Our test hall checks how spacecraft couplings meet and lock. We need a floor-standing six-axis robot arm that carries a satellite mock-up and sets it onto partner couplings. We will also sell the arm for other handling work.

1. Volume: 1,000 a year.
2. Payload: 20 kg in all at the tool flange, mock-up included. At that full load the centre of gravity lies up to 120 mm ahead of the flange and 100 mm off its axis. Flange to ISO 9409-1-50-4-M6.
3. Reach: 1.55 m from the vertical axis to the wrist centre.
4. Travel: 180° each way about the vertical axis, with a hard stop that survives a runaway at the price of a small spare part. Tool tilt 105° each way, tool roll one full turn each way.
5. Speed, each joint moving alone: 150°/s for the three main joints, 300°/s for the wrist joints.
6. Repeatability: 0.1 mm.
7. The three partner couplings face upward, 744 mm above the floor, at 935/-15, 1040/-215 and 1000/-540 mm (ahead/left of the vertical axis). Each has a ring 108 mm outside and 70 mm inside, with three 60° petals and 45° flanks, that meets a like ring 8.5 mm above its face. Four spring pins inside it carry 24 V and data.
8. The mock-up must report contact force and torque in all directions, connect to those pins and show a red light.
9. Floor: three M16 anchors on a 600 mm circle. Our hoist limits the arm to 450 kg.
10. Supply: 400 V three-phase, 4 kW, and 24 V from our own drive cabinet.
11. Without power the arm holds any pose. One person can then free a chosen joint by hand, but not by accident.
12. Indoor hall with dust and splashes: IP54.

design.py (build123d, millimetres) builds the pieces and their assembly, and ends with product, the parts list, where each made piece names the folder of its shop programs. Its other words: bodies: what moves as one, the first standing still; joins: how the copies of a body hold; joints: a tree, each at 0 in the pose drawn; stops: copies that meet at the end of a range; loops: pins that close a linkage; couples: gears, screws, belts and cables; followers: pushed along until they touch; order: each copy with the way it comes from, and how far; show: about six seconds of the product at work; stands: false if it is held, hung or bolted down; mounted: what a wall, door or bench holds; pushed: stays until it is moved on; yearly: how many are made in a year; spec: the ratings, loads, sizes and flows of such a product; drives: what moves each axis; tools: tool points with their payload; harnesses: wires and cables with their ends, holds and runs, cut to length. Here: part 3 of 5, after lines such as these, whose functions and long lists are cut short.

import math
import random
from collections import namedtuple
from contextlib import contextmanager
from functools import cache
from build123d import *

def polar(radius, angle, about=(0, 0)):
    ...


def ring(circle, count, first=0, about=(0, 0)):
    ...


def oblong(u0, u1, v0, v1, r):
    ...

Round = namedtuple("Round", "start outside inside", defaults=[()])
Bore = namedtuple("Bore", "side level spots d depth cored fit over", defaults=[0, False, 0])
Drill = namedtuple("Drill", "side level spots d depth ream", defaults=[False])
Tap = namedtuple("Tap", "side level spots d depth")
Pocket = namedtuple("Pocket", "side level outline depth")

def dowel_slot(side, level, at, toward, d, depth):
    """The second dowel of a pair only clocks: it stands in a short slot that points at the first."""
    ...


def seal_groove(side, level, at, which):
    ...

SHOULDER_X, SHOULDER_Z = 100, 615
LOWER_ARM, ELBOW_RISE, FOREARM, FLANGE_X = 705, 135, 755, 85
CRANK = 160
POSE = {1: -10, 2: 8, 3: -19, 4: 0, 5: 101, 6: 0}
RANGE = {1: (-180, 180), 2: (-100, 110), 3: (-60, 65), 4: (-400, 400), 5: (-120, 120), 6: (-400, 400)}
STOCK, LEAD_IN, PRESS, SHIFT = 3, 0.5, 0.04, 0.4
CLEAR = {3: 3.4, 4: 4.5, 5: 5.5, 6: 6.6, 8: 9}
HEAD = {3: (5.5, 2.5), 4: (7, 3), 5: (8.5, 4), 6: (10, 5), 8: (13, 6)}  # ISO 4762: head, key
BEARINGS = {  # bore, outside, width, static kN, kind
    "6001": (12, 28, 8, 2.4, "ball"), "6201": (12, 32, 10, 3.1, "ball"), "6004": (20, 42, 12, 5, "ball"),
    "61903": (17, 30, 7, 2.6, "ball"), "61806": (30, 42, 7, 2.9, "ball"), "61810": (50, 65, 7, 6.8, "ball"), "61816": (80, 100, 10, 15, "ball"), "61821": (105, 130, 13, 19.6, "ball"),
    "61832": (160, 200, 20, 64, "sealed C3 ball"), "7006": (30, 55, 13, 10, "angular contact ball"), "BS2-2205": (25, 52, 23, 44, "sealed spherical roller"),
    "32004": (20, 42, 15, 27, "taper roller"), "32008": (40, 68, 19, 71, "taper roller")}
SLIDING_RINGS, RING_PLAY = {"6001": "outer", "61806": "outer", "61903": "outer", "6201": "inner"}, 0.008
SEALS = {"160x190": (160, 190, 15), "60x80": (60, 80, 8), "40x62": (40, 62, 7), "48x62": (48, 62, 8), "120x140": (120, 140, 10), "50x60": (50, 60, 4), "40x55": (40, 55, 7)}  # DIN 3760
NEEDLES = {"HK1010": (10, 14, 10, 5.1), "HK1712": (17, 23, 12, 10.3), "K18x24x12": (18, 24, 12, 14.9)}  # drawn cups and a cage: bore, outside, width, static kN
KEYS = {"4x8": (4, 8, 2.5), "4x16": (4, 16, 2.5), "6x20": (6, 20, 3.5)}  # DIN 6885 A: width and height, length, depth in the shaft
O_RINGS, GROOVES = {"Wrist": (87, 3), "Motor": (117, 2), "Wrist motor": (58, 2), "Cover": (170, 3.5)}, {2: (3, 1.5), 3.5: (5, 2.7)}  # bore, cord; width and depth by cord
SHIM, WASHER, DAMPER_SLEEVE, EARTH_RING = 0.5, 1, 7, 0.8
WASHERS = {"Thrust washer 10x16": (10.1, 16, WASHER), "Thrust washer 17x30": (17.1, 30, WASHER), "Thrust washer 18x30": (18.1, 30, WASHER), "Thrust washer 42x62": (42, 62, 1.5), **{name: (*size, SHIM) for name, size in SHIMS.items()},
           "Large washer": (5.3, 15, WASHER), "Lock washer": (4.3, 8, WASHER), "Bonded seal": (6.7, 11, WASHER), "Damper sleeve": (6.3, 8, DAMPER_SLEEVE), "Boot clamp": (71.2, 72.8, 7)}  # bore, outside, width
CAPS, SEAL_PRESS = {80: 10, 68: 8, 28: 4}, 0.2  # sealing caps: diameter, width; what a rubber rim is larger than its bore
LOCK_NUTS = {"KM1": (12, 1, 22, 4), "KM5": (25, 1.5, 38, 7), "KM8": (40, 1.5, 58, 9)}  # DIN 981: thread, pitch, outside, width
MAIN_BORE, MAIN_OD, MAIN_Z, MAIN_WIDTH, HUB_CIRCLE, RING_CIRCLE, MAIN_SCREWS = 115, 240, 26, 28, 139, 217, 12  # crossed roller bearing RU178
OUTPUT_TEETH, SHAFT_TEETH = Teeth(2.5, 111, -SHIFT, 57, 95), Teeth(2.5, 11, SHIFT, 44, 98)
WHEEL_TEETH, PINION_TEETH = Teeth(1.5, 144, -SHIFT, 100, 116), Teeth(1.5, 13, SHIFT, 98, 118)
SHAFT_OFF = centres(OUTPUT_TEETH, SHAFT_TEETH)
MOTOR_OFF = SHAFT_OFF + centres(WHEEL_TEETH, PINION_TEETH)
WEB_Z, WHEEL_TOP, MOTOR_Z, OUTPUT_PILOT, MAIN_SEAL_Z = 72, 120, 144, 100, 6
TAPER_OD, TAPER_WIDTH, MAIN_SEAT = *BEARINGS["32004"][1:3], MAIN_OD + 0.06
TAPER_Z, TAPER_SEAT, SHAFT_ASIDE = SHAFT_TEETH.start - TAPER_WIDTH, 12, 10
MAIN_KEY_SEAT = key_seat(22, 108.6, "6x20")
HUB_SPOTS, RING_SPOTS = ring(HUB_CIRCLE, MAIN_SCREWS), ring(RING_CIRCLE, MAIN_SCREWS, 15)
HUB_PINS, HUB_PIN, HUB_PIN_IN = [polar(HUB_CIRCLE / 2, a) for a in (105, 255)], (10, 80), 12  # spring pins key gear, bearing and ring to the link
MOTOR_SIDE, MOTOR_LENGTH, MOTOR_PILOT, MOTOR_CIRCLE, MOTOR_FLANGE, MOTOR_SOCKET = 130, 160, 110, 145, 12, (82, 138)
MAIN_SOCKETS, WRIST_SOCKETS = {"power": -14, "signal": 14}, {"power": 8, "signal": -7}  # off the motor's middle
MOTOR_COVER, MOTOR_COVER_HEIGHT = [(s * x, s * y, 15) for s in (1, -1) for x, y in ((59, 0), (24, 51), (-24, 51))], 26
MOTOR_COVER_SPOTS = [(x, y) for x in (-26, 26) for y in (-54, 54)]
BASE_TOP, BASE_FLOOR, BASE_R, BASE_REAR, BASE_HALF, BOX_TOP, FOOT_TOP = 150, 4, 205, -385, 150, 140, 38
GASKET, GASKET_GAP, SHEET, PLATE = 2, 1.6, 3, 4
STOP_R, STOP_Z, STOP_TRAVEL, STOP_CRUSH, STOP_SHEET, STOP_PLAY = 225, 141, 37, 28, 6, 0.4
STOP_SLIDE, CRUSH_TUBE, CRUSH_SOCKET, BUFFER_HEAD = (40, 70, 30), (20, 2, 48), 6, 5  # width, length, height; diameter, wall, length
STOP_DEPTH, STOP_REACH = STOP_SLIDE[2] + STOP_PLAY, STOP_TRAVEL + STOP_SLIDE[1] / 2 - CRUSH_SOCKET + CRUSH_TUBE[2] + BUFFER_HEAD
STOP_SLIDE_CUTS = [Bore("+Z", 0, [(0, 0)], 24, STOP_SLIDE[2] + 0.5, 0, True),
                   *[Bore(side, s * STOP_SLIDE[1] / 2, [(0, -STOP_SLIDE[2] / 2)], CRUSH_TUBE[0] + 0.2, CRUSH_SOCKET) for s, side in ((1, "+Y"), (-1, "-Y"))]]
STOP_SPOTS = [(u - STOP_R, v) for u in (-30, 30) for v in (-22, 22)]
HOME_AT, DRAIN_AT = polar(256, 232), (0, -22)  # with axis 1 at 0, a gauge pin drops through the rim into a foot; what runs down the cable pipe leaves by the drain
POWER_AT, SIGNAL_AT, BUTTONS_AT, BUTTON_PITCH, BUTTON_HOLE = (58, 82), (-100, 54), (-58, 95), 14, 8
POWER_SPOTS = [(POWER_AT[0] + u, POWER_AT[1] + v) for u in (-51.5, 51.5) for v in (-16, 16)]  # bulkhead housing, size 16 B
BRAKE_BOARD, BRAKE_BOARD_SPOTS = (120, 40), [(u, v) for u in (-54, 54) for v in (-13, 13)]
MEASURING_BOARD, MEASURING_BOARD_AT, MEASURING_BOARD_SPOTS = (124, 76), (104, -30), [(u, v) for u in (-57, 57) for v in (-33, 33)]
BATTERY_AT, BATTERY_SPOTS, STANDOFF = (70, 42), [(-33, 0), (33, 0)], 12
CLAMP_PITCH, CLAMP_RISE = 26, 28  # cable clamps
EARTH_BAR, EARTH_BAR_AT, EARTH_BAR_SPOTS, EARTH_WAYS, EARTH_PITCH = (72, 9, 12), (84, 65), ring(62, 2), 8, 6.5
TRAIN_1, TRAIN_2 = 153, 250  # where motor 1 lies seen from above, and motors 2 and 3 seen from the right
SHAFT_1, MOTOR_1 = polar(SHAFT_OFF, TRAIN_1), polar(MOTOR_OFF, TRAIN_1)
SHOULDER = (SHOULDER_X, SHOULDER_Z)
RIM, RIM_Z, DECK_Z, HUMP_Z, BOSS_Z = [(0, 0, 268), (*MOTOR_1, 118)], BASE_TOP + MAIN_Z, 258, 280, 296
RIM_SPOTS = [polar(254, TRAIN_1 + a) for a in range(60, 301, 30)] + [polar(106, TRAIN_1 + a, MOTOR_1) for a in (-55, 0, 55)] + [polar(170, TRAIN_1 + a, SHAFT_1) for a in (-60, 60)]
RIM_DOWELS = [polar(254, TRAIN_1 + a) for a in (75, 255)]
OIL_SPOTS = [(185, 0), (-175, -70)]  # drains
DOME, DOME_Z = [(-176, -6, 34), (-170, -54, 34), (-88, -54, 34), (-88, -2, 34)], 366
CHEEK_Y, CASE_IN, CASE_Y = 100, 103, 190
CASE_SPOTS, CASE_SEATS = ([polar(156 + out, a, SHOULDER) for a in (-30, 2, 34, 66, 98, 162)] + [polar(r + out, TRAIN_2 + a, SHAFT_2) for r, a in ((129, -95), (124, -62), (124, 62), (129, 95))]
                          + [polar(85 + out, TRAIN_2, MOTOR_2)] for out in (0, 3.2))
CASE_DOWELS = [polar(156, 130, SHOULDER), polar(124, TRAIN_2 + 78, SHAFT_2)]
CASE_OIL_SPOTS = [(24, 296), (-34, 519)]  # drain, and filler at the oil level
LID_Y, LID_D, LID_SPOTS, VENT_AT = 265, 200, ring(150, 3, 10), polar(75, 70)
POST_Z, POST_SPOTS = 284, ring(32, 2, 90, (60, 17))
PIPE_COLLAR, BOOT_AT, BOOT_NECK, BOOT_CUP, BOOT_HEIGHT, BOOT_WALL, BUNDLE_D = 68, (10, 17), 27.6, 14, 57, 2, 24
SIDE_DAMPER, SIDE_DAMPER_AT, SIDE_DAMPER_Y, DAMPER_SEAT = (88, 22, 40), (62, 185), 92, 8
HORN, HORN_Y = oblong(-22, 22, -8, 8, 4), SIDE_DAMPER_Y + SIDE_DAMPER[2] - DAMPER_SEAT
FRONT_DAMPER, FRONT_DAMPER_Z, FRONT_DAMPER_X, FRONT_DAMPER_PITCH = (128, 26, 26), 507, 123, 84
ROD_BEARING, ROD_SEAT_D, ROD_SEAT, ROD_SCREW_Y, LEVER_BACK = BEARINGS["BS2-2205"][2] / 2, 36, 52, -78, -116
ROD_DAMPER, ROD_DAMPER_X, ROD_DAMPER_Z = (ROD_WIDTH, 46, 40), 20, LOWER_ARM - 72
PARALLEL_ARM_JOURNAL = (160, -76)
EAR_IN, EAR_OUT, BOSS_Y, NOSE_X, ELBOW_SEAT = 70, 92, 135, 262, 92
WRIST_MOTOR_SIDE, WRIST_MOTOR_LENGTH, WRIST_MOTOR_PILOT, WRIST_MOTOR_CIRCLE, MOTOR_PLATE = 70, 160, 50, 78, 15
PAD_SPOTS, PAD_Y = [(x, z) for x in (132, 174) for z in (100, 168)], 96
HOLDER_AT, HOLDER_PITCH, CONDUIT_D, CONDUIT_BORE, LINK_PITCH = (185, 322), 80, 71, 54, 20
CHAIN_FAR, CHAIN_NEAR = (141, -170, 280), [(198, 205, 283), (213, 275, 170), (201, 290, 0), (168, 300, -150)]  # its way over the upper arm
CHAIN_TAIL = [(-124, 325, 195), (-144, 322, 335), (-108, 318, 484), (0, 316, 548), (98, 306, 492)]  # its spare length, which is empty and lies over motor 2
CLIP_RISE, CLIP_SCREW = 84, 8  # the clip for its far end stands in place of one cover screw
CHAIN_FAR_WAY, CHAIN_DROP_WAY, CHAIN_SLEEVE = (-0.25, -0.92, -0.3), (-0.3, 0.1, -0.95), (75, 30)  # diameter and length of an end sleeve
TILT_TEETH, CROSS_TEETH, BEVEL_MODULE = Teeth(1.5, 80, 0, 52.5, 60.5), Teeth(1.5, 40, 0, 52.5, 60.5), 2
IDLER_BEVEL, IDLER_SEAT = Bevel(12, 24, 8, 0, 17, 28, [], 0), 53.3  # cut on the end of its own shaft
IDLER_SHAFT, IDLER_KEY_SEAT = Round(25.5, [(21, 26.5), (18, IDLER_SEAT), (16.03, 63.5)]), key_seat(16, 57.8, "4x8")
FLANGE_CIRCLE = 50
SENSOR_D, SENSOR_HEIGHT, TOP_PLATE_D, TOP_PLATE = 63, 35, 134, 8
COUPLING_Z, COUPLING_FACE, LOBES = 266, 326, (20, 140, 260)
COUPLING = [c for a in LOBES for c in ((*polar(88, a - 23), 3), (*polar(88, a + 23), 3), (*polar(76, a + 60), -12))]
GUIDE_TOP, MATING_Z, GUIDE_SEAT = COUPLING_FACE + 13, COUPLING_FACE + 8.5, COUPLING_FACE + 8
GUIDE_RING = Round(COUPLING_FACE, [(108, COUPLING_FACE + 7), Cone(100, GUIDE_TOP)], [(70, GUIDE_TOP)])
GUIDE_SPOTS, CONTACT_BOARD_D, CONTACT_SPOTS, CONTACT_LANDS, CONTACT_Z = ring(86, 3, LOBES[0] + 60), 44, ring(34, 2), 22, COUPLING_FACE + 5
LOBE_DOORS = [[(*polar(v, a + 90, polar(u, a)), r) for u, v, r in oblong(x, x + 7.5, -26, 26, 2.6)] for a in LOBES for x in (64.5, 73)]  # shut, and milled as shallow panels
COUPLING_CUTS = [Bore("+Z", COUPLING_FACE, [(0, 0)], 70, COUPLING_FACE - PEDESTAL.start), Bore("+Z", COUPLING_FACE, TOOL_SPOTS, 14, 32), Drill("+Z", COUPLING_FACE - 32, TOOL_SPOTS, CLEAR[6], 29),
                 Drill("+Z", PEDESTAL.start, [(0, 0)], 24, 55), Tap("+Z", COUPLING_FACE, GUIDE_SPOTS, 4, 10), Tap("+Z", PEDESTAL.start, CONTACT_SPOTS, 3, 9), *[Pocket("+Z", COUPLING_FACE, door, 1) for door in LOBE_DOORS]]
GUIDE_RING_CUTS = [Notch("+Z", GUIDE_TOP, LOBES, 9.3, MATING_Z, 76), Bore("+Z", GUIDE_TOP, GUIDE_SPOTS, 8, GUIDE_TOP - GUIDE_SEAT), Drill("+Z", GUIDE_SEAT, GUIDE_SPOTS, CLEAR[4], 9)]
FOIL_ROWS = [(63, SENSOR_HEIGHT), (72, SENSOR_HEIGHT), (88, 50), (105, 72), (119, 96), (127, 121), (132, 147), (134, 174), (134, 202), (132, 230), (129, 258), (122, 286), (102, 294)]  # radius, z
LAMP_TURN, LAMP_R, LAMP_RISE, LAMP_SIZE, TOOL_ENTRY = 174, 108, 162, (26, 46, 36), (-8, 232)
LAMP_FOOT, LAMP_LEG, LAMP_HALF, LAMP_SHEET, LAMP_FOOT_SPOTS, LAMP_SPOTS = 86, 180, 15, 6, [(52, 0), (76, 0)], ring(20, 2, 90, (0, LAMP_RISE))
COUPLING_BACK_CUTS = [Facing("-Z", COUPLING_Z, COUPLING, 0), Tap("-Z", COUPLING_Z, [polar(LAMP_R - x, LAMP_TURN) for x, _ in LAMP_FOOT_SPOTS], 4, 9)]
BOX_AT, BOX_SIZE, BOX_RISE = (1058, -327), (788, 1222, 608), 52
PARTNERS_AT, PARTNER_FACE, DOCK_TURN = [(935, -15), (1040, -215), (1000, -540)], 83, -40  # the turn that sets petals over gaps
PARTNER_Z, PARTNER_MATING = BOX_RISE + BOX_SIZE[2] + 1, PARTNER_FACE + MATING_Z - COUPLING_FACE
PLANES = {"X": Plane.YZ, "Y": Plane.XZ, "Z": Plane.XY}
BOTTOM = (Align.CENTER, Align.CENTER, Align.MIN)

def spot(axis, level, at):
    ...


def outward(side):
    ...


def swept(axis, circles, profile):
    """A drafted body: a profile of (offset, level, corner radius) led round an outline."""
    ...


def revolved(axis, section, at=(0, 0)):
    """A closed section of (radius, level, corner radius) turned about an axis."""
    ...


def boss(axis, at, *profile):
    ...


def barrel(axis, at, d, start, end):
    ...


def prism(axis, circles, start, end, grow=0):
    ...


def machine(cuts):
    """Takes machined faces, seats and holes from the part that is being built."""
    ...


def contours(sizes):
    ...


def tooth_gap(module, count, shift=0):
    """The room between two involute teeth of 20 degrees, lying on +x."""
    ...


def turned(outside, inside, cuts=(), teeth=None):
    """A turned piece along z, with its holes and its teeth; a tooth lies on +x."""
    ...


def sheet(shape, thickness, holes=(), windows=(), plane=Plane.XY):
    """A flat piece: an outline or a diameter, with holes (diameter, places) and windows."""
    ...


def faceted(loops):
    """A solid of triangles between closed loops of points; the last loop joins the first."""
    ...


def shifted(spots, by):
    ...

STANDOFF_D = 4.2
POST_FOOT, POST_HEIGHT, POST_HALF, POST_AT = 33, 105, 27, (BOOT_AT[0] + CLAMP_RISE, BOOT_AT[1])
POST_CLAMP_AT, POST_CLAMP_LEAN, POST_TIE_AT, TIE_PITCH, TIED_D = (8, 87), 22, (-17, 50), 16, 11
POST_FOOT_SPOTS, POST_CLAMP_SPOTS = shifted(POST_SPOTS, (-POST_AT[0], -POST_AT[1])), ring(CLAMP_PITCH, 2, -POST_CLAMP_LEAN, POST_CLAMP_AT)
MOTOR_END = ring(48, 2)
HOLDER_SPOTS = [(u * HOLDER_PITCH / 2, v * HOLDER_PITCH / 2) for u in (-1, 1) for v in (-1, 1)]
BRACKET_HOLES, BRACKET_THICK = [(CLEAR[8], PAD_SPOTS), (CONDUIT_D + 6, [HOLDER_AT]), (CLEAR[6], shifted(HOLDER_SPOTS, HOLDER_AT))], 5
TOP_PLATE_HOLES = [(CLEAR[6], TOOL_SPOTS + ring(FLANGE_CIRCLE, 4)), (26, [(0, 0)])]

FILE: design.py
def make_top_plate():
    return sheet(TOP_PLATE_D, TOP_PLATE, TOP_PLATE_HOLES)


def make_coupling_body():
    with BuildPart() as piece:
        add(prism("Z", COUPLING, COUPLING_Z, COUPLING_FACE))
        machine(COUPLING_CUTS + COUPLING_BACK_CUTS)
    return piece.part


def damper(shape, height, spots):
    with BuildPart() as piece:
        add(shape)
        add([boss("Z", at, (3.8, 0), (3.95, DAMPER_SEAT), (5.4, DAMPER_SEAT), (5.8, height + 1)) for at in spots], mode=Mode.SUBTRACT)
    return piece.part


def damper_bar(length, width, height):
    return swept("Z", oblong(-length / 2, length / 2, -width / 2, width / 2, 6), [(0, 0), (-0.5, height, 1.5), (-3, height)])


def side_damper_core():
    depth = HORN_Y - SIDE_DAMPER_Y
    return swept("Z", HORN, [(0.8, 0), (0.1, depth)]) + boss("Z", (0, 0), (3.95, depth), (3.8, SIDE_DAMPER[2]))


def make_side_damper():
    with BuildPart() as cap:
        add(damper_bar(*SIDE_DAMPER))
        add(side_damper_core(), mode=Mode.SUBTRACT)
    return cap.part


def make_front_damper():
    return damper(damper_bar(*FRONT_DAMPER), FRONT_DAMPER[2], ring(FRONT_DAMPER_PITCH, 2))


def make_rod_damper():
    return damper(damper_bar(*ROD_DAMPER), ROD_DAMPER[2], [(0, 0)])


def make_stop_buffer():
    r, stem = CRUSH_TUBE[0] / 2, CRUSH_TUBE[0] / 2 - CRUSH_TUBE[1]
    with BuildPart() as buffer:
        add(boss("Z", (0, 0), (r - 0.3, 0), (r - 0.5, BUFFER_HEAD), (stem + 0.3, BUFFER_HEAD), (stem + 0.2, BUFFER_HEAD + 5, 1), (stem / 2, BUFFER_HEAD + 5)))
    return buffer.part


def boot_form(wall):
    rows = [((0, 0), PIPE_COLLAR / 2 - 0.2, 0), ((0, 0), PIPE_COLLAR / 2 - 0.4, 12), (BOOT_AT, BOOT_NECK / 2 + 0.2, BOOT_HEIGHT - BOOT_CUP), (BOOT_AT, BOOT_NECK / 2, BOOT_HEIGHT)]
    return Solid.make_loft([Wire.make_circle(r + wall, Plane((*at, z))) for at, r, z in rows], True)


def make_cable_boot():
    """Stretched over the pipe's collar, with the harness potted in its neck, it keeps dust and splashes out of the base"""
    with BuildPart() as boot:
        add(boot_form(BOOT_WALL))
        add(boot_form(0), mode=Mode.SUBTRACT)
    return boot.part


def make_measuring_board():
    return sheet(oblong(*(s * v / 2 for v in MEASURING_BOARD for s in (-1, 1)), 2), 1.6, [(3.2, MEASURING_BOARD_SPOTS)])


def make_brake_board():
    return sheet(oblong(*(s * v / 2 for v in BRAKE_BOARD for s in (-1, 1)), 2), 1.6, [(3.2, BRAKE_BOARD_SPOTS)])


def make_contact_board():
    return sheet(CONTACT_BOARD_D, 1.6, [(3.2, CONTACT_SPOTS)])


# ---- Bought parts
def make_screw(d, length):
    head, key = HEAD[d]
    with BuildPart() as screw:
        add(boss("Z", (0, 0), (d / 2 - 0.5, -length), (d / 2, 0.5 - length), (d / 2, 0), (head / 2, 0), (head / 2, 0.9 * d), (0.45 * head, d)))
        with BuildSketch(Plane.XY.offset(d)):
            RegularPolygon(key / 2, 6, major_radius=False)
        extrude(amount=-0.55 * d, mode=Mode.SUBTRACT)
    return screw.part


def make_dowel(d, length):
    return turned(*contours(Round(0, [(d, length)])))


def make_plug(collar):
    """The plug without a collar seals in its thread, whose taper is left off"""
    steps = [(10, 0), (14, 3)] if collar else [(10, 0)]
    with BuildPart() as plug:
        add(turned(*contours(Round(-8, steps))))
        with BuildSketch(Plane.XY.offset(steps[-1][1])):
            RegularPolygon(2.5, 6, major_radius=False)
        extrude(amount=-5, mode=Mode.SUBTRACT)
    return plug.part


def make_breather():
    with BuildPart() as breather:
        add(turned(*contours(Round(-8, [(10, 8), (13, 14)]))))
        with BuildSketch():
            RegularPolygon(7, 6, major_radius=False)
        extrude(amount=6)
    return breather.part


def make_spring_pin(d, length):
    with BuildPart() as pin:
        add(turned(*contours(Round(0, [(d + PRESS / 2, length)], [(0.6 * d, length)]))))
        with Locations((d / 2, 0, 0)):
            Box(d, 1, length, align=BOTTOM, mode=Mode.SUBTRACT)
    return pin.part


def make_bearing_ring(number, which):
    """A taper bearing's outer ring has its back on z = 0. The row of balls or rollers is a ridge on the inner ring"""
    bore, outside, width, _, kind = BEARINGS[number]
    tight = {"inner": min(0.006 + 0.0003 * bore, 0.02), "outer": 0.012}  # as on a k5 journal and in an N7 seat
    if number in SLIDING_RINGS:
        tight[SLIDING_RINGS[number]] = -RING_PLAY
    a = (bore - tight["inner"]) / 2
    h = (outside + tight["outer"]) / 2 - a
    if kind == "taper roller":
        section = {"inner": [(0, 0.03), (0.4, 0.03), (0.61, 0.08), (0.83, 0.72), (0.45, 0.86), (0.45, 1), (0, 1)], "outer": [(0.585, 0), (1, 0), (1, 0.78), (0.853, 0.78)]}[which]
    else:
        section = {"inner": [(0, 0), (0.36, 0), (0.36, 0.25), (0.62, 0.25), (0.82, 0.5), (0.62, 0.75), (0.36, 0.75), (0.36, 1), (0, 1)],
                   "outer": [(0.66, 0), (1, 0), (1, 1), (0.66, 1), (0.66, 0.704), (0.823, 0.5), (0.66, 0.296)]}[which]
    with BuildPart() as part:
        add(revolved("Z", [(a + u * h, v * width) for u, v in section]))
        chamfer(part.edges().filter_by(GeomType.CIRCLE).group_by(SortBy.RADIUS)[0 if which == "inner" else -1], 0.4)
    return part.part


def make_main_bearing_ring(which):
    pitch, half, roller = (MAIN_BORE + MAIN_OD) / 4, MAIN_WIDTH / 2, 8
    with BuildPart() as part:
        if which == "inner":
            add(revolved("Z", [(MAIN_BORE / 2, 0), (pitch - 0.3, 0), (pitch - 0.3, half - roller - 0.3), (pitch + roller, half), (pitch - 0.3, half + roller + 0.3), (pitch - 0.3, MAIN_WIDTH), (MAIN_BORE / 2, MAIN_WIDTH)]))
            machine([Drill("+Z", MAIN_WIDTH, spots, d, MAIN_WIDTH + 1) for spots, d in ((HUB_SPOTS, CLEAR[8]), (HUB_PINS, HUB_PIN[0]))])
        else:
            add(revolved("Z", [(pitch + 0.3, 0), (MAIN_OD / 2 - 0.02, 0), (MAIN_OD / 2 - 0.02, MAIN_WIDTH), (pitch + 0.3, MAIN_WIDTH), (pitch + 0.3, half + roller - 0.27), (pitch + roller + 0.03, half), (pitch + 0.3, half - roller + 0.27)]))
            with Locations(*[(*at, MAIN_WIDTH) for at in RING_SPOTS]):
                CounterBoreHole(CLEAR[8] / 2, 7, 8.6)
    return part.part


def make_bevel_gear(g):
    """A straight bevel gear from a gear works, bored with two flats to suit its shaft: the cones' apex is the origin, the hub lies toward +z, a tooth on +x."""
    cone, r, z = math.atan2(g.count, g.mate), BEVEL_MODULE * g.count / 2, BEVEL_MODULE * g.mate / 2
    shift, toe = math.copysign(0.3, g.mate - g.count), 1 - g.face / math.hypot(r, z)
    heel = lambda height: (r + BEVEL_MODULE * height * math.cos(cone), z - BEVEL_MODULE * height * math.sin(cone))
    top, under = heel(1 + shift), heel(shift - 1.8)
    front, back = g.front or under[1] * toe, under[1] + (4 if g.count > g.mate else 1.5)
    with BuildPart() as gear:
        add(boss("Z", (0, 0), *([(under[0] * toe - 2, front)] if g.front else []), (under[0] * toe, under[1] * toe), (top[0] * toe, top[1] * toe), top, under, (max(under[0] - 1, g.hub / 2 + 0.4), back), (g.hub / 2, back), (g.hub / 2, g.back)))
        for (d, end), start in zip(g.bores, [0, *(b[1] for b in g.bores)]):
            with BuildSketch(Plane.XY.offset(start)):
                Circle(d / 2)
                if end == g.back:
                    Rectangle(2 * d, g.flats, mode=Mode.INTERSECT)
            extrude(amount=end - start, mode=Mode.SUBTRACT)
        virtual = g.count / math.cos(cone)
        gap = Solid.make_loft([Plane((0, 0, size * (z + r * math.tan(cone))), (math.cos(cone), 0, -math.sin(cone)), (math.sin(cone), 0, math.cos(cone))) * tooth_gap(BEVEL_MODULE * size, virtual, shift) for size in (toe - 0.08, 1.05)], True)
        with PolarLocations(0, g.count, 180 / g.count):
            add(gap, mode=Mode.SUBTRACT)
    return gear.part


def make_bevel_pinion_shaft():
    with BuildPart() as pinion:
        add([make_bevel_gear(IDLER_BEVEL), turned(*contours(IDLER_SHAFT), [IDLER_KEY_SEAT])])
    return pinion.part


def make_needle_bearing(number):
    """Cup, cage and needles are one sleeve"""
    bore, outside, width, _ = NEEDLES[number]
    return turned(*contours(Round(0, [(outside + 0.03 * number.startswith("HK"), width)], [(bore + 0.03, width)])))


def make_washer(name):
    bore, outside, width = WASHERS[name]
    return sheet(outside, width, [(bore, [(0, 0)])])


def make_key(size):
    width, length, _ = KEYS[size]
    with BuildPart() as piece:
        with BuildSketch():
            SlotOverall(length, width)
        extrude(amount=width)
        chamfer(piece.faces().filter_by(Axis.Z).edges(), width / 20)
    return piece.part


def make_shaft_seal(size):
    """The lip is drawn as it lies on the shaft"""
    d, outside, width = SEALS.get(size) or MOTORS[size].seal
    section = [(0.25, 0), (1, 0), (1, 0.9), (0.93, 1), (0.74, 1), (0.74, 0.3), (0.4, 0.3), (0.4, 0.95), (0.22, 0.95), (0, 0.75), (0, 0.6)]
    with BuildPart() as seal:
        add(revolved("Z", [(d / 2 + u * (outside + SEAL_PRESS - d) / 2, v * width) for u, v in section]))
    return seal.part


def make_sealing_cap(d):
    return turned(*contours(Round(0, [(d + SEAL_PRESS, CAPS[d])], [(d - 4, CAPS[d] - 2), (0, CAPS[d])])))


def make_o_ring(which):
    bore, cord = O_RINGS[which]
    with BuildPart() as seal:
        Torus((bore + cord) / 2, cord / 2)
    return seal.part


def make_button_boot():
    waist = BUTTON_HOLE / 2 + 0.25
    with BuildPart() as boot:
        add(boss("Z", (0, 0), (3, 1.3), (3, -PLATE - 1.2), (waist, -PLATE - 1.2), (waist + 0.4, -PLATE), (waist, -PLATE), (waist, 0), (5.5, 0), (5.5, 1), (3.6, 2.1)))
    return boot.part


def make_lock_nut(size):
    d, _, outside, width = LOCK_NUTS[size]
    with BuildPart() as nut:
        add(revolved("Z", [(d / 2, 0), (0.4 * outside, 0), (outside / 2, width / 4), (outside / 2, width), (d / 2, width)]))
        with PolarLocations(outside / 2, 4):
            Box(4, 0.13 * outside, 3 * width, mode=Mode.SUBTRACT)
    return nut.part


def make_standoff():
    return turned(*contours(Round(0, [(STANDOFF_D, STANDOFF)], [(3, STANDOFF)])))


# A servo motor: z runs from its flange to its back. Stator, brake and resolver lie between these shares of its length
Motor = namedtuple("Motor", "side length pilot circle flange shaft reach bore gap seal")
MOTORS = {"Main": Motor(MOTOR_SIDE, MOTOR_LENGTH, MOTOR_PILOT, MOTOR_CIRCLE, MOTOR_FLANGE, 28, MOTOR_Z - WHEEL_TOP, 14, 70, (28, 47, 7)),
          "Wrist": Motor(WRIST_MOTOR_SIDE, WRIST_MOTOR_LENGTH, WRIST_MOTOR_PILOT, WRIST_MOTOR_CIRCLE, 11, 20, MOTOR_PLATE, 14, 34, (20, 35, 7))}
MOTORS["Flange"] = MOTORS["Wrist"]  # with a smaller brake: 1.3 N m is 71 at the flange, and a stop with the rated load puts 41 through the last bevel pair
WRIST_MOTORS = {4: ("Wrist", 1), 5: ("Wrist", 2), 6: ("Flange", 1)}
STATOR_SPAN, BRAKE_SPAN, RESOLVER_SPAN = (0.15, 0.55), (0.65, 0.8), (0.825, 0.9)


def make_motor_case(kind):
    m = MOTORS[kind]
    with BuildPart() as case:
        with BuildSketch():
            Rectangle(m.side, m.side)
            Circle(0.63 * m.side, mode=Mode.INTERSECT)
        extrude(amount=m.flange)
        with BuildSketch() as body:
            RegularPolygon(0.475 * m.side, 8, major_radius=False, rotation=22.5)
            fillet(body.vertices(), 0.08 * m.side)
        extrude(amount=m.length)
        add(barrel("Z", (0, 0), m.pilot - 0.02, -3, 0))
        if kind == "Main":
            add(prism("Z", MOTOR_COVER, m.length - 44, m.length))
            add(prism("Y", oblong(-28, 26, MOTOR_SOCKET[1] - 14, MOTOR_SOCKET[1] + 14, 2), 60, 69))
            add([barrel("Y", (x, MOTOR_SOCKET[1]), d, 69, MOTOR_SOCKET[0]) for x, d in zip(MAIN_SOCKETS.values(), (23, 17))])  # M23 and M17 sockets
            add([prism("Y", oblong(x - 2.5, x + 2.5, m.flange - 2, 56, 1), -64.8, -60) for x in (-15, 0, 15)])  # ribs
            machine([Drill("-Z", 0, ring(m.circle, 4, 45), CLEAR[8], m.flange + 1), Tap("+Z", m.length, MOTOR_COVER_SPOTS, 4, 11)])
        else:
            machine([Drill("-Z", 0, ring(m.circle, 4, 45), CLEAR[5], m.flange + 1), Tap("+Z", m.length, MOTOR_END, 4, 9), seal_groove("+Z", m.length, (0, 0), "Wrist motor")])
            add([prism("Z", oblong(-u, u, y - v, y + v, 1), m.length, m.length + SHEET) for y, (u, v) in zip(WRIST_SOCKETS.values(), ((6, 6), (12, 4.5)))])  # Mini-Fit and Micro-Fit sockets
        add([barrel("Z", (0, 0), 0.86 * m.side, 0.1 * m.length, 0.915 * m.length), barrel("Z", (0, 0), m.shaft + 0.06, -4, 0.97 * m.length + 0.1)], mode=Mode.SUBTRACT)
        machine([Bore("-Z", -3, [(0, 0)], *m.seal[1:])])
    return case.part


def make_motor_rotor(kind):
    m = MOTORS[kind]
    return turned(*contours(Round(-m.reach, [(m.shaft, 0.1 * m.length + 0.1), (m.shaft + 6, STATOR_SPAN[0] * m.length), (m.gap - 1, STATOR_SPAN[1] * m.length), (m.shaft, 0.97 * m.length)],
                                  [(m.bore, 2.4 * m.bore - m.reach), (0, 0.97 * m.length)])))


def make_motor_stator(kind):
    m = MOTORS[kind]
    start, end = (share * m.length for share in STATOR_SPAN)
    return turned(*contours(Round(start - 7, [(0.78 * m.side, start), (0.86 * m.side, end), (0.78 * m.side, end + 12)], [(m.gap + 1, end + 12)])))


def make_motor_brake(kind):
    m = MOTORS[kind]
    start, end = (share * m.length for share in BRAKE_SPAN)
    return turned(*contours(Round(start, [(0.7 * m.side, start + 7), (0.86 * m.side, end)], [(m.shaft + 0.2, end)])))


def make_motor_resolver(kind):
    m = MOTORS[kind]
    start, end = (share * m.length for share in RESOLVER_SPAN)
    return turned(*contours(Round(start, [(m.shaft + 24, end - 3), (0.86 * m.side, end)], [(m.shaft + 0.6, end)])))


def make_cable_clamp(d):
    """z runs from the face that is screwed down to the cable, which lies along y."""
    with BuildPart() as clamp:
        add(prism("Y", oblong(-19, 19, 0, CLAMP_RISE + d / 2 + 5, 3), -11, 11))
        add(barrel("Y", (0, CLAMP_RISE), d, -12, 12), mode=Mode.SUBTRACT)
        machine([Tap("-Z", 0, ring(CLAMP_PITCH, 2), 6, 14)])
    return clamp.part


def make_conduit_holder():
    with BuildPart() as holder:
        add(prism("Z", oblong(-48, 48, -48, 48, 10), 0, 12))
        add(barrel("Z", (0, 0), CONDUIT_D + 14, 12, 30))
        add(barrel("Z", (0, 0), CONDUIT_D, 0, 30), mode=Mode.SUBTRACT)
        machine([Tap("-Z", 0, HOLDER_SPOTS, 6, 13)])
    return holder.part


def make_conduit_clip():
    with BuildPart() as clip:
        with BuildSketch(Plane.XY.offset(CLIP_RISE)):
            RegularPolygon(6.5, 6, major_radius=False)
        extrude(amount=34 - CLIP_RISE)
        add([barrel("Z", (0, 0), 13 - 0.2, 0, 34), barrel("Z", (0, 0), 8, -35, 0), barrel("Y", (0, CLIP_RISE), CHAIN_SLEEVE[0] + 5, -10, 10)])
        add(barrel("Y", (0, CLIP_RISE), CHAIN_SLEEVE[0], -10, 10), mode=Mode.SUBTRACT)
    return clip.part


def chain_links(path, across, sleeves):
    """A length of cable chain with a sleeve at its last end, or at both, which takes a hanging length."""
    r, bore, (wide, long), count = CONDUIT_D / 2, CONDUIT_BORE / 2, CHAIN_SLEEVE, round(path.length / LINK_PITCH)
    links = [Plane(path @ t, (path % t).cross(Vector(across)), path % t) for t in (k / count for k in range(count + 1))]
    rib, sleeve = [(bore + 2, -7), (r, -6), (r, 6), (bore + 2, 7)], [(bore + 2, -7), (wide / 2, -6), (wide / 2, long), (r, long), (r, 0), (bore, 0)]
    first = [(radius, -along) for radius, along in sleeve[::-1]] if sleeves == 2 else [(bore, -7), *rib]
    sections = [(links[0], *at) for at in first] + [(link, *at) for link in links[1:-1] for at in rib] + [(links[-1], *at) for at in sleeve] + [(link, bore, 0) for link in links[-2:0:-1]]
    rings = [Edge.make_circle(radius, link.offset(along)) for link, radius, along in sections]
    return Solid(Shell([Face.make_surface_from_curves(a, b) for a, b in zip(rings, rings[1:] + rings[:1])])).fix()


def make_chain_head():
    enters, leaves = ((HOLDER_AT[0], y, HOLDER_AT[1]) for y in (PAD_Y - 40, PAD_Y + BRACKET_THICK))
    with BuildPart() as chain:
        with BuildLine() as line:
            Spline(CHAIN_FAR, enters, tangents=(-Vector(CHAIN_FAR_WAY), (0, 1, 0)), tangent_scalars=(1, 1))
            Line(enters, leaves)
            Spline(leaves, *CHAIN_NEAR, tangents=((0, 1, 0), CHAIN_DROP_WAY), tangent_scalars=(1, 1))
        add(chain_links(line.wire(), (1, 0, 0), 2))
    return chain.part


def make_chain_tail():
    """The wires leave it by an open link just above the clip."""
    clip = FRAME.inverse() * CLIP_EYE
    with BuildPart() as chain:
        with BuildLine() as line:
            Spline(*CHAIN_TAIL, Vector(point(clip, 0, -CHAIN_SLEEVE[1] / 2, 0)), tangents=((-0.2, 0, 1), Vector(way(clip, 0, 1, 0))), tangent_scalars=(1, 1))
        add(chain_links(line.wire(), (0, 1, 0), 1))
        add(clip * prism("X", oblong(-58, -25, -12, 12, 5), 0, CONDUIT_D), mode=Mode.SUBTRACT)
    return chain.part


def make_gland():
    with BuildPart() as gland:
        add(boss("Z", (0, 0), (12.5, -9), (12.5, 0), (14, 0), (14, 20, 3), (10, 22)))
        with BuildSketch():
            RegularPolygon(15, 6, major_radius=False)
        extrude(amount=5)
        add(barrel("Z", (0, 0), 17, -10, 23), mode=Mode.SUBTRACT)
    return gland.part


def make_gland_nut():
    with BuildPart() as nut:
        with BuildSketch():
            RegularPolygon(15, 6, major_radius=False)
            Circle(12.5, mode=Mode.SUBTRACT)
        extrude(amount=3.5)
    return nut.part


def make_power_socket():
    with BuildPart() as socket:
        add([prism("Z", oblong(-57, 57, -22, 22, 4), 0, 4), prism("Z", oblong(-46, 46, -21, 21, 5), 4, 28), prism("Z", oblong(-41, 41, -17, 17, 3), -16, 0)])
        add(prism("Z", oblong(-42, 42, -17, 17, 3), 14, 28), mode=Mode.SUBTRACT)
        with Locations((0, 0, 14)), GridLocations(8, 7, 10, 4):
            Cylinder(0.8, 10, align=BOTTOM)
        machine([Drill("+Z", 4, shifted(POWER_SPOTS, (-POWER_AT[0], -POWER_AT[1])), CLEAR[4], 5)])
    return socket.part


def make_signal_socket():
    with BuildPart() as socket:
        add([prism("Z", oblong(-14, 14, -14, 14, 2), 0, 3), boss("Z", (0, 0), (10, -10), (10, 8), (11.5, 8), (11.5, 22))])
        add(barrel("Z", (0, 0), 19, 12, 22), mode=Mode.SUBTRACT)
        machine([Drill("+Z", 3, ring(30, 4, 45), CLEAR[3], 4)])
    return socket.part


def make_earth_bar():
    """One wire to a way; the clamping screws are left off"""
    length, width, height = EARTH_BAR
    with BuildPart() as bar:
        Box(length, width, height, align=BOTTOM)
        machine([Tap("-Z", 0, EARTH_BAR_SPOTS, 4, 7), Drill("+Y", width / 2, [((k - (EARTH_WAYS - 1) / 2) * EARTH_PITCH, height / 2) for k in range(EARTH_WAYS)], 4.5, width + 1)])
    return bar.part


def make_potting():
    """Poured into the boot's neck round the stripped bundle; it also fills between the wires, where it isn't drawn"""
    with BuildPart() as plug:
        add(boss("Z", BOOT_AT, (BOOT_NECK / 2 + 0.2, BOOT_HEIGHT - BOOT_CUP), (BOOT_NECK / 2, BOOT_HEIGHT)))
        add(barrel("Z", BOOT_AT, BUNDLE_D, 0, BOOT_HEIGHT), mode=Mode.SUBTRACT)
    return plug.part


def make_battery():
    with BuildPart() as battery:
        add([prism("Z", oblong(-27, 27, -16, 16, 3), 0, 17), prism("Z", oblong(-39, 39, -7, 7, 3), 0, 3)])
        machine([Drill("+Z", 3, BATTERY_SPOTS, CLEAR[3], 4)])
    return battery.part


def make_force_sensor():
    with BuildPart() as sensor:
        add(turned(*contours(Round(-4, [(31.48, 0), (SENSOR_D, 9), (SENSOR_D - 2, 11), (SENSOR_D, SENSOR_HEIGHT)]))))
        machine([Bore("+Z", SENSOR_HEIGHT, ring(FLANGE_CIRCLE, 4, 45), 10.5, SENSOR_HEIGHT - 16), Drill("+Z", 16, ring(FLANGE_CIRCLE, 4, 45), CLEAR[6], 17),
                 Tap("+Z", SENSOR_HEIGHT, ring(FLANGE_CIRCLE, 4), 6, 10), dowel_slot("-Z", 0, *ring(FLANGE_CIRCLE, 1), (0, 0), 6, 8)])
    return sensor.part

def make_signal_lamp():
    with BuildPart() as lamp:
        add(swept("Z", oblong(*(s * v / 2 for v in LAMP_SIZE[:2] for s in (-1, 1)), 7), [(0, 0), (0, LAMP_SIZE[2], 5), (-6, LAMP_SIZE[2])]))
        machine([Tap("-Z", 0, ring(20, 2, 90), 4, 8)])
    return lamp.part


def make_foil_wrap():
    crumple, count = random.Random(1), 30
    rows = [[(r + crumple.uniform(-9, 7) * (k > 1), 360 * (n + k / 2 + crumple.uniform(-0.2, 0.2)) / count, z + crumple.uniform(-5, 5) * (1 < k < len(FOIL_ROWS) - 2)) for n in range(count)] for k, (r, z) in enumerate(FOIL_ROWS)]
    loops = [[(*polar(r * size, a), 160 + (z - 160) * size) for r, a, z in row] for size, some in ((1.008, rows), (1, rows[::-1])) for row in some]
    with BuildPart() as wrap:
        add(faceted(loops))
        with Locations(Rot(0, 0, LAMP_TURN) * Pos(LAMP_R + 20, 0, COUPLING_Z - LAMP_RISE)):
            Box(60, 2 * LAMP_HALF + 2, LAMP_SIZE[1] + 2, mode=Mode.SUBTRACT)
        with Locations(Rot(0, 0, TOOL_ENTRY[0]) * Pos(LAMP_R + 20, 0, TOOL_ENTRY[1])):
            Box(50, 36, 44, mode=Mode.SUBTRACT)
    return wrap.part


def make_target_box():
    with BuildPart() as box:
        with Locations((0, 0, BOX_RISE)):
            Box(*BOX_SIZE, align=BOTTOM)
    return box.part


def make_pallet_block():
    with BuildPart() as block:
        Box(100, 145, BOX_RISE, align=BOTTOM)
    return block.part


def make_foil_sheet():
    crumple, (length, width, _) = random.Random(2), BOX_SIZE
    edge = [(u * length / 2, v * width / 2) for turn in range(4) for k in range(10) for u, v in [((1, k / 5 - 1), (1 - k / 5, 1), (-1, 1 - k / 5), (k / 5 - 1, -1))[turn]]]
    height = lambda at: 1 if any(math.dist(shifted([at], BOX_AT)[0], p) < 200 for p in PARTNERS_AT) else crumple.uniform(1, 20)
    loops = [[(u * size, v * size, height((u * size, v * size))) for u, v in edge] for size in (1, 0.88, 0.76, 0.64, 0.52, 0.4, 0.2, 0)]
    with BuildPart() as foil:
        add(faceted([[(0, 0, 0)] * len(edge), [(u, v, 0) for u, v in edge], *loops]))
    return foil.part


def make_partner_coupling(lobed):
    with BuildPart() as partner:
        add(prism("Z", COUPLING, 0, PARTNER_FACE) if lobed else boss("Z", (0, 0), (74, 0), (74, 62, 3), (62, 62), (62, PARTNER_FACE)))
        add([turned(*contours(GUIDE_RING), GUIDE_RING_CUTS[:1]).translate((0, 0, PARTNER_FACE - COUPLING_FACE)), barrel("Z", (0, 0), CONTACT_BOARD_D, PARTNER_FACE, PARTNER_MATING - 3)])
        add([boss("Z", at, (1, PARTNER_FACE), (1, PARTNER_MATING + MATING_Z - CONTACT_Z - 1.6, 0.6)) for at in ring(CONTACT_LANDS, 4, 45 - DOCK_TURN)])  # spring pins, drawn pushed in
        machine([Pocket("+Z", PARTNER_FACE, door, 1) for door in LOBE_DOORS if lobed])
    return partner.part


# ---- Where the links stand
FRAME = Rot(0, 0, 180)
BASE = FRAME * Rot(0, 0, -POSE[1])
LOWER = FRAME * Pos(SHOULDER_X, 0, SHOULDER_Z) * Rot(0, POSE[2], 0)
PARALLEL = LOWER * Rot(0, POSE[3], 0)
ROD = PARALLEL * Pos(-CRANK, 0, 0) * Rot(0, -POSE[3], 0)
UPPER = LOWER * Pos(0, 0, LOWER_ARM) * Rot(0, POSE[3], 0)
TUBE = UPPER * Pos(0, 0, ELBOW_RISE) * Rot(POSE[4], 0, 0)
FORK = TUBE * Pos(FOREARM, 0, 0)
TILT = FORK * Rot(0, POSE[5], 0)
SPINDLE = TILT * Rot(0, 90, 0) * Rot(0, 0, POSE[6])
TOOL = SPINDLE * Pos(0, 0, FLANGE_X)
FLIP = Rot(180, 0, 0)
UP, DOWN = (0, 0, 1), (0, 0, -1)


def point(frame, *at):
    return [round(v, 3) for v in (frame * Pos(*at)).position]


def way(frame, *along):
    return [round(v, 6) for v in (frame * Pos(*along)).position - frame.position]


def on(frame, side, level, at=(0, 0)):
    """A place on a face of a link, with z out of that face."""
    return frame * Plane(spot(side[1], level, at), PLANES[side[1]].x_dir, outward(side)).location


# ---- Putting it together: each step gives the copies their places, bodies and joins
# Every screw goes in with a sealing thread lock, and the metal faces that close a gear case get flange sealant; neither is listed
# The cases of axes 1 to 3 hold oil, and the upper arm, elbow and wrist hold grease; neither is listed
# The two rings of a taper bearing part, and are pressed into their seats one by one; at the elbow they go in together
PLACES, BODIES, JOINS, STEPS, JOINTS, COUPLES, DRIVES = {}, {"base": []}, [], [[]], [], [], []


def put(piece, body, *places, comes=UP, travel=60, into=None, by="press", step=True, **words):
    """comes: the way it comes from, in the piece's own axes; into: the copy that it is joined to."""
    known = PLACES.setdefault(piece, [])
    names = [f"{piece}-{len(known) + k + 1}" for k in range(len(places))]
    known += places
    BODIES.setdefault(body, []).extend(names)
    JOINS.extend([name, into, by] for name in names if into)
    if step:
        STEPS[-1].append({"put": names, **({} if "path" in words else {"from": way(places[0], *comes), "travel": travel}), **words})
    else:
        STEPS[-1][-1]["put"] += names
    return names[0]


@contextmanager
def group(name, comes=None, travel=0, **words):
    STEPS.append([])
    yield
    steps = STEPS.pop()
    STEPS[-1] += [{"group": name, "steps": steps}, {"put": ["@" + name], **({"from": comes, "travel": travel} if comes else {}), **words}]


def screws(d, length, body, frame, side, level, spots):
    return put(f"Screw M{d}x{length}", body, *[on(frame, side, level, at) for at in spots], travel=length + 2)


def washers(piece, body, frame, side, level, spots):
    put(piece, body, *[on(frame, side, level, at) for at in spots], travel=45)


def tucked_screws(d, length, body, frame, side, level, spots, middle):
    """Screws under an overhang: each is brought in from the side, toward the middle."""
    for at in spots:
        aside = (spot(side[1], 0, at) - spot(side[1], 0, middle)).normalized() * 40
        put(f"Screw M{d}x{length}", body, on(frame, side, level, at), path=[way(frame, *outward(side) * (length + 2)), way(frame, *aside)])


def dowels(d, length, body, frame, side, level, spots, into):
    put(f"Dowel {d}x{length}", body, *[on(frame, side, level, at) * Pos(0, 0, -length / 2) for at in spots], travel=length, into=into)


def bearing(number, place, outer, inner, comes=UP, travel=60):
    """outer, inner: the body of each ring, and the copy that it is pressed into or onto."""
    put(f"Bearing {number} outer ring", outer[0], place, comes=comes, travel=travel, into=outer[1])
    put(f"Bearing {number} inner ring", inner[0], place, into=inner[1], step=False)


def key(size, body, shaft, seat):
    put(f"Key {size}", body, on(shaft, "+X", seat.level - seat.depth, (0, (seat.ends[0][1] + seat.ends[1][1]) / 2)) * Rot(0, 0, 90), travel=10)


def fit_damper(piece, body, place, spots, seat=0):
    """The screws tighten on steel sleeves, and squeeze the rubber by 1 mm."""
    put(piece, body, place)
    washers("Damper sleeve", body, place, "+Z", seat, spots)
    screws(6, 16, body, place, "+Z", seat + DAMPER_SLEEVE, spots)


def earth_screw(length, place):
    """A screw and a lock washer over a ring terminal, which it gives as the end of a wire."""
    washers("Lock washer", "base", place, "+Z", EARTH_RING, [(0, 0)])
    screw = screws(4, length, "base", place, "+Z", EARTH_RING + WASHER, [(0, 0)])
    return {"on": screw, "by": "ring M4", "at": point(place, 0, 0, 0), "out": way(place, 0, 1, 0), "row": way(place, *UP)}


def hinge(name, carrier, body, place, axis=None):
    JOINTS.append({"name": name, "type": "hinge", "on": carrier, "moves": body, "at": point(place, 0, 0, 0), "axis": way(place, *UP),
                   **({"range": [end - POSE[axis] for end in RANGE[axis]]} if axis else {})})


def meshed(place, count, mate, mate_count, touch=None):
    """Turns a gear so that a gap faces its mate's tooth. touch: the pitch point of a bevel pair."""
    angles, runs = [], []
    for gear, other in ((mate, place), (place, mate)):
        at = (gear.inverse() * Pos(touch or other.position)).position
        angles.append(math.degrees(math.atan2(at.Y, at.X)))
        runs.append(Vector(way(gear, -at.Y, at.X, 0)))
    past = angles[0] * mate_count / 360 % 1 * math.copysign(1, runs[0].dot(runs[1]))
    return place * Rot(0, 0, (angles[1] + (0.5 - past) * 360 / count) % (360 / count))


def couple(follows, drive, ratio, *between):
    COUPLES.append({"follows": follows, "drive": drive, "ratio": ratio, "between": list(between)})


def motor(kind, axis, body, place, pinion, pinion_place):
    rotor = f"rotor {axis}"
    case = put(f"{kind} motor case", body, place)
    for part in ("stator", "brake", "resolver"):
        put(f"{kind} motor {part}", body, place, step=False)
    put(f"{kind} motor seal", body, place * Pos(0, 0, MOTORS[kind].seal[2] - 3) * FLIP, step=False)
    shaft = put(f"{kind} motor rotor", rotor, place, step=False)
    hinge(rotor, body, rotor, Location(place.position, pinion_place.orientation))
    rated, peak, speed = {4: (65, 150, 360), 5: (56, 140, 360), 6: (22, 50, 450)}.get(axis, (950, 2000, 175))
    # Motor 3 also turns with axis 2, motor 5 with axis 4, and motor 6 with both 4 and 5; only the nearest is named
    DRIVES.append({"joint": f"axis {axis}", "by": [case, shaft], "rated": rated, "peak": peak, "speed": speed, "brake": True, **({"with": f"axis {axis - 1}"} if axis in (3, 5, 6) else {})})
    return put(pinion, rotor, pinion_place, comes=DOWN if kind == "Main" else UP, into=shaft)  # a shrink fit, which spares the motor's bearings


FLOOR_TAPER, LID_TAPER = Pos(SHAFT_OFF, 0, TAPER_Z), Pos(SHAFT_OFF, 0, WHEEL_TOP + TAPER_WIDTH) * FLIP


def main_gearing(axis, drive, output, floor):
    """Ring, gear and intermediate shaft of a main axis; output: its link's body, place and casting; floor: the casting that the shaft stands in."""
    turn = drive * Rot(0, 0, math.degrees(math.atan2(*way(drive.inverse() * output[1], 1, 0, 0)[1::-1])))
    shaft = meshed(drive * Pos(SHAFT_OFF, 0, 0), SHAFT_TEETH.count, turn, OUTPUT_TEETH.count)
    between = f"intermediate {axis}"
    put("Shaft seal 160x190", "frame", drive * Pos(0, 0, MAIN_SEAL_Z), travel=110, into=floor)
    put("Output ring", output[0], turn, travel=110)
    put("Main bearing outer ring", "frame", drive * Pos(0, 0, MAIN_Z), travel=90)
    put("Main bearing inner ring", output[0], turn * Pos(0, 0, MAIN_Z), step=False)
    screws(8, 30, "frame", drive, "+Z", MAIN_Z + MAIN_WIDTH - 8.6, RING_SPOTS)
    put("Bearing 32004 outer ring", "frame", drive * FLOOR_TAPER, into=floor)
    gear = put("Output gear", output[0], turn)
    put("Spring pin", output[0], *[turn * Pos(*at, -HUB_PIN_IN) for at in HUB_PINS], travel=90, into=output[2])
    screws(8, 90, output[0], turn, "+Z", WEB_Z, HUB_SPOTS)  # class 12.9, 40 N m
    put("Shaft seal 60x80" if axis == 1 else "Sealing cap 80", output[0], turn * Pos(0, 0, WEB_Z - 11), into=gear)
    with group(between, path=[way(drive, 0, 0, TAPER_SEAT + 0.5), way(drive, SHAFT_ASIDE, 0, 0), way(drive, 0, 0, 70)]):  # pressed together on the bench, the shaft's end on the anvil
        pinion = put("Intermediate shaft", between, shaft)
        key("6x20", between, shaft, MAIN_KEY_SEAT)
        wheel = put("Intermediate wheel", between, shaft, into=pinion)
        for seat in (FLOOR_TAPER, LID_TAPER):
            put("Bearing 32004 inner ring", between, drive * seat, comes=DOWN, into=pinion)
    hinge(between, "frame", between, shaft * Pos(0, 0, SHAFT_TEETH.end))
    couple(between, f"axis {axis}", (-1 if axis == 2 else 1) * OUTPUT_TEETH.count / SHAFT_TEETH.count, pinion, gear)
    return shaft, wheel


def main_lid(piece, drive, travel):
    """The casting that shuts a gear case takes the shim and cup of the intermediate shaft's bearing on the bench."""
    with group(piece.lower(), way(drive, *UP), travel):
        lid = put(piece, "frame", FRAME)
        put("Shim 30x42", "frame", drive * LID_TAPER * FLIP, comes=DOWN)  # like every shim, picked in steps of 0.02 after measuring
        put("Bearing 32004 outer ring", "frame", drive * LID_TAPER, into=lid)


def main_motor(axis, drive, shaft, wheel, turn):
    place = drive * Pos(MOTOR_OFF, 0, MOTOR_Z) * Rot(0, 0, turn)
    put("Motor O-ring", "frame", place * Pos(0, 0, -GROOVES[O_RINGS["Motor"][1]][1] / 2), travel=20)
    with group(f"motor {axis}", way(drive, *UP), 60):
        pinion = motor("Main", axis, "frame", place, "Motor pinion", meshed(drive * Pos(MOTOR_OFF, 0, 0), PINION_TEETH.count, shaft, WHEEL_TEETH.count))
    screws(8, 25, "frame", place, "+Z", MOTOR_FLANGE, ring(MOTOR_CIRCLE, 4, 45))
    put("Motor cover", "frame", place * Pos(0, 0, MOTOR_LENGTH))
    screws(4, 30, "frame", place, "+Z", MOTOR_LENGTH + MOTOR_COVER_HEIGHT - 4, MOTOR_COVER_SPOTS)
    couple(f"rotor {axis}", f"intermediate {axis}", -WHEEL_TEETH.count / PINION_TEETH.count, pinion, wheel)
    return place


hinge("axis 1", "base", "frame", FRAME * Pos(0, 0, RIM_Z + MAIN_WIDTH / 2), 1)
hinge("axis 2", "frame", "lower arm", on(LOWER, "+Y", 0), 2)
hinge("axis 3", "lower arm", "upper arm", on(UPPER, "+Y", 0), 3)
hinge("axis 4", "upper arm", "forearm", on(TUBE, "+X", NOSE_X - 20), 4)
hinge("axis 5", "forearm", "tilt housing", on(FORK, "+Y", 0), 5)
hinge("axis 6", "tilt housing", "flange", on(TILT, "+X", 58), 6)
hinge("parallel arm", "frame", "parallel arm", on(PARALLEL, "+Y", -CHEEK_Y - MAIN_Z))
hinge("tie rod", "upper arm", "tie rod", on(UPPER, "+Y", 0, (-CRANK, 0)))

# Base and axis 1
put("Base", "base", BASE)
put("Drain plug", "base", BASE * Pos(*DRAIN_AT, BASE_FLOOR + 8), travel=160)
SLIDE = BASE * Pos(-STOP_R, 0, STOP_Z - STOP_PLAY)
with group("stop", list(UP), 40):
    put("Stop slide", "stop pin", SLIDE)
    put("Stop pin", "stop pin", SLIDE, travel=35, into="Stop slide-1")
    for socket in STOP_SLIDE_CUTS[:0:-1]:
        seat = on(SLIDE, socket.side, socket.level, *socket.spots) * Pos(0, 0, -CRUSH_SOCKET)
        tube = put("Crush tube", "stop pin", seat, travel=10, into="Stop slide-1", by="glue")
        put("Stop buffer", "stop pin", seat * Pos(0, 0, CRUSH_TUBE[2] + BUFFER_HEAD) * FLIP, comes=DOWN, travel=10, into=tube)
put("Stop plate", "base", BASE * Pos(0, 0, STOP_Z), travel=25)
screws(8, 20, "base", BASE, "+Z", STOP_Z + STOP_SHEET, STOP_SPOTS)
JOINTS.append({"name": "stop pin", "type": "slide", "on": "base", "moves": "stop pin", "at": point(BASE, -STOP_R, 0, STOP_Z - STOP_DEPTH / 2), "axis": way(BASE, 0, 1, 0), "range": [-STOP_TRAVEL, STOP_TRAVEL]})
put("Bearing plate", "frame", FRAME)
put("Oil plug", "frame", *[on(FRAME, "-Z", BASE_TOP + 7, at) for at in OIL_SPOTS], travel=9)
DRIVE_1 = FRAME * Pos(0, 0, BASE_TOP) * Rot(0, 0, TRAIN_1)
train = main_gearing(1, DRIVE_1, ("base", BASE, "Base-1"), "Bearing plate-1")
dowels(8, 16, "frame", FRAME, "+Z", RIM_Z, RIM_DOWELS, "Bearing plate-1")
main_lid("Frame", DRIVE_1, 120)
tucked_screws(8, 30, "frame", FRAME, "+Z", RIM_Z + 16, RIM_SPOTS, (0, 0))
put("Cable pipe", "frame", FRAME, travel=100, into="Frame-1")
put("Oil plug", "frame", on(FRAME, "+Z", BOSS_Z, SHAFT_1), on(FRAME, "+Z", DOME_Z, DOME[0][:2]), travel=9)
put("Breather", "frame", on(FRAME, "+Z", DOME_Z, DOME[1][:2]), travel=9)  # beside the tie rod's way
for s, side in ((1, "+Y"), (-1, "-Y")):
    put("Oil plug", "frame", *[on(FRAME, side, s * CASE_IN, at) * FLIP for at in CASE_OIL_SPOTS], travel=9)
put("Cable boot", "frame", FRAME * Pos(0, 0, POST_Z), travel=20, into="Cable pipe-1")
put("Boot clamp", "frame", FRAME * Pos(0, 0, POST_Z + 2), travel=80, into="Cable boot-1", by="clamp")
MOTOR_PLACES = {1: main_motor(1, DRIVE_1, *train, 90)}
POST = FRAME * Pos(*POST_AT, POST_Z)
POST_CLAMP = on(POST, "-X", 0, POST_CLAMP_AT) * Rot(0, 0, POST_CLAMP_LEAN)
with group("frame clamp", list(UP), 30):
    put("Cable bracket", "frame", POST)
    put("Cable clamp 24", "frame", POST_CLAMP)
    screws(6, 12, "frame", POST, "+X", SHEET, POST_CLAMP_SPOTS)
screws(6, 12, "frame", POST, "+Z", SHEET, POST_FOOT_SPOTS)

# Lower arm, parallel arm, and their drives
with group("lower arm", list(UP), 320):
    put("Lower arm", "lower arm", LOWER)
    put("Parallel arm", "parallel arm", PARALLEL, path=[way(LOWER, 0, 32, 0), way(LOWER, 0, 0, -230)])
    bearing("61832", on(LOWER, "-Y", PARALLEL_ARM_JOURNAL[1]), ("lower arm", None), ("parallel arm", "Parallel arm-1"))  # its outer ring floats, so that only the main bearings locate the two arms
    put("Rod pin", "parallel arm", on(PARALLEL, "+Y", 0, (-CRANK, 0)), travel=45, into="Parallel arm-1")
    screws(8, 20, "parallel arm", PARALLEL, "-Y", ROD_SCREW_Y, [(-CRANK, 0)])
    fit_damper("Front damper", "lower arm", on(LOWER, "+X", FRONT_DAMPER_X, (0, FRONT_DAMPER_Z)), ring(FRONT_DAMPER_PITCH, 2))
    for s, side in ((1, "+Y"), (-1, "-Y")):
        fit_damper("Side damper", "lower arm", on(LOWER, side, s * SIDE_DAMPER_Y, SIDE_DAMPER_AT), [(0, 0)], HORN_Y - SIDE_DAMPER_Y)
CLIP = on(FRAME, "+Y", CHEEK_Y + 112, CASE_SPOTS[CLIP_SCREW]) * Rot(0, 0, -12)
CLIP_EYE = CLIP * Pos(0, 0, CLIP_RISE)
for axis, s, side, cover, output in ((2, 1, "+Y", "Left gear cover", ("lower arm", LOWER, "Lower arm-1")), (3, -1, "-Y", "Right gear cover", ("parallel arm", PARALLEL, "Parallel arm-1"))):
    drive = on(FRAME, side, s * CHEEK_Y, SHOULDER) * Rot(0, 0, -s * TRAIN_2)
    train = main_gearing(axis, drive, output, "Frame-1")
    dowels(8, 16, "frame", FRAME, side, s * CASE_Y, CASE_DOWELS, "Frame-1")
    main_lid(cover, drive, 60)
    screws(8, 35, "frame", FRAME, side, s * (CHEEK_Y + 112), [at for k, at in enumerate(CASE_SPOTS) if (s, k) != (1, CLIP_SCREW)])
    if s > 0:
        put("Conduit clip", "frame", CLIP, travel=40)
    lid = on(FRAME, "-Y", s * LID_Y + SHEET * (s > 0), SHOULDER)
    put("Cover O-ring", "frame", on(FRAME, side, s * (LID_Y - GROOVES[O_RINGS["Cover"][1]][1] / 2), SHOULDER), travel=20)
    put("Round cover", "frame", lid, comes=(0, 0, -s))
    washers("Bonded seal", "frame", FRAME, side, s * (LID_Y + SHEET), shifted(LID_SPOTS, SHOULDER))
    screws(6, 12, "frame", FRAME, side, s * (LID_Y + SHEET + WASHER), shifted(LID_SPOTS, SHOULDER))
    put("Breather", "frame", on(FRAME, side, s * (LID_Y + SHEET), *shifted([VENT_AT], SHOULDER)), travel=9)
    MOTOR_PLACES[axis] = main_motor(axis, drive, *train, 90 - 90 * s)
next(c for c in COUPLES if c["follows"] == "intermediate 3")["drive"] = "parallel arm"

# Elbow and tie rod
put("Upper arm housing", "upper arm", UPPER, travel=200)
put("Elbow shaft", "lower arm", on(UPPER, "+Y", 0), travel=270, into="Lower arm-1")  # chilled in dry ice, it slides in by hand
for s, side in ((1, "+Y"), (-1, "-Y")):
    ear = on(UPPER, side, s * ELBOW_SEAT)
    put("Shaft seal 48x62" if s > 0 else "Shaft seal 40x62", "upper arm", ear * Pos(0, 0, -19), travel=70, into="Upper arm housing-1")
    bearing("32008", ear, ("upper arm", "Upper arm housing-1"), ("lower arm", "Elbow shaft-1"))
    put("Lock nut KM8", "lower arm", ear * Pos(0, 0, BEARINGS["32008"][2]))
    put("Sealing cap 68", "upper arm", on(UPPER, side, s * (BOSS_Y - CAPS[68] - 0.5)), into="Upper arm housing-1")
put("Rod pin", "upper arm", on(UPPER, "+Y", 0, (-CRANK, 0)), travel=45, into="Upper arm housing-1")
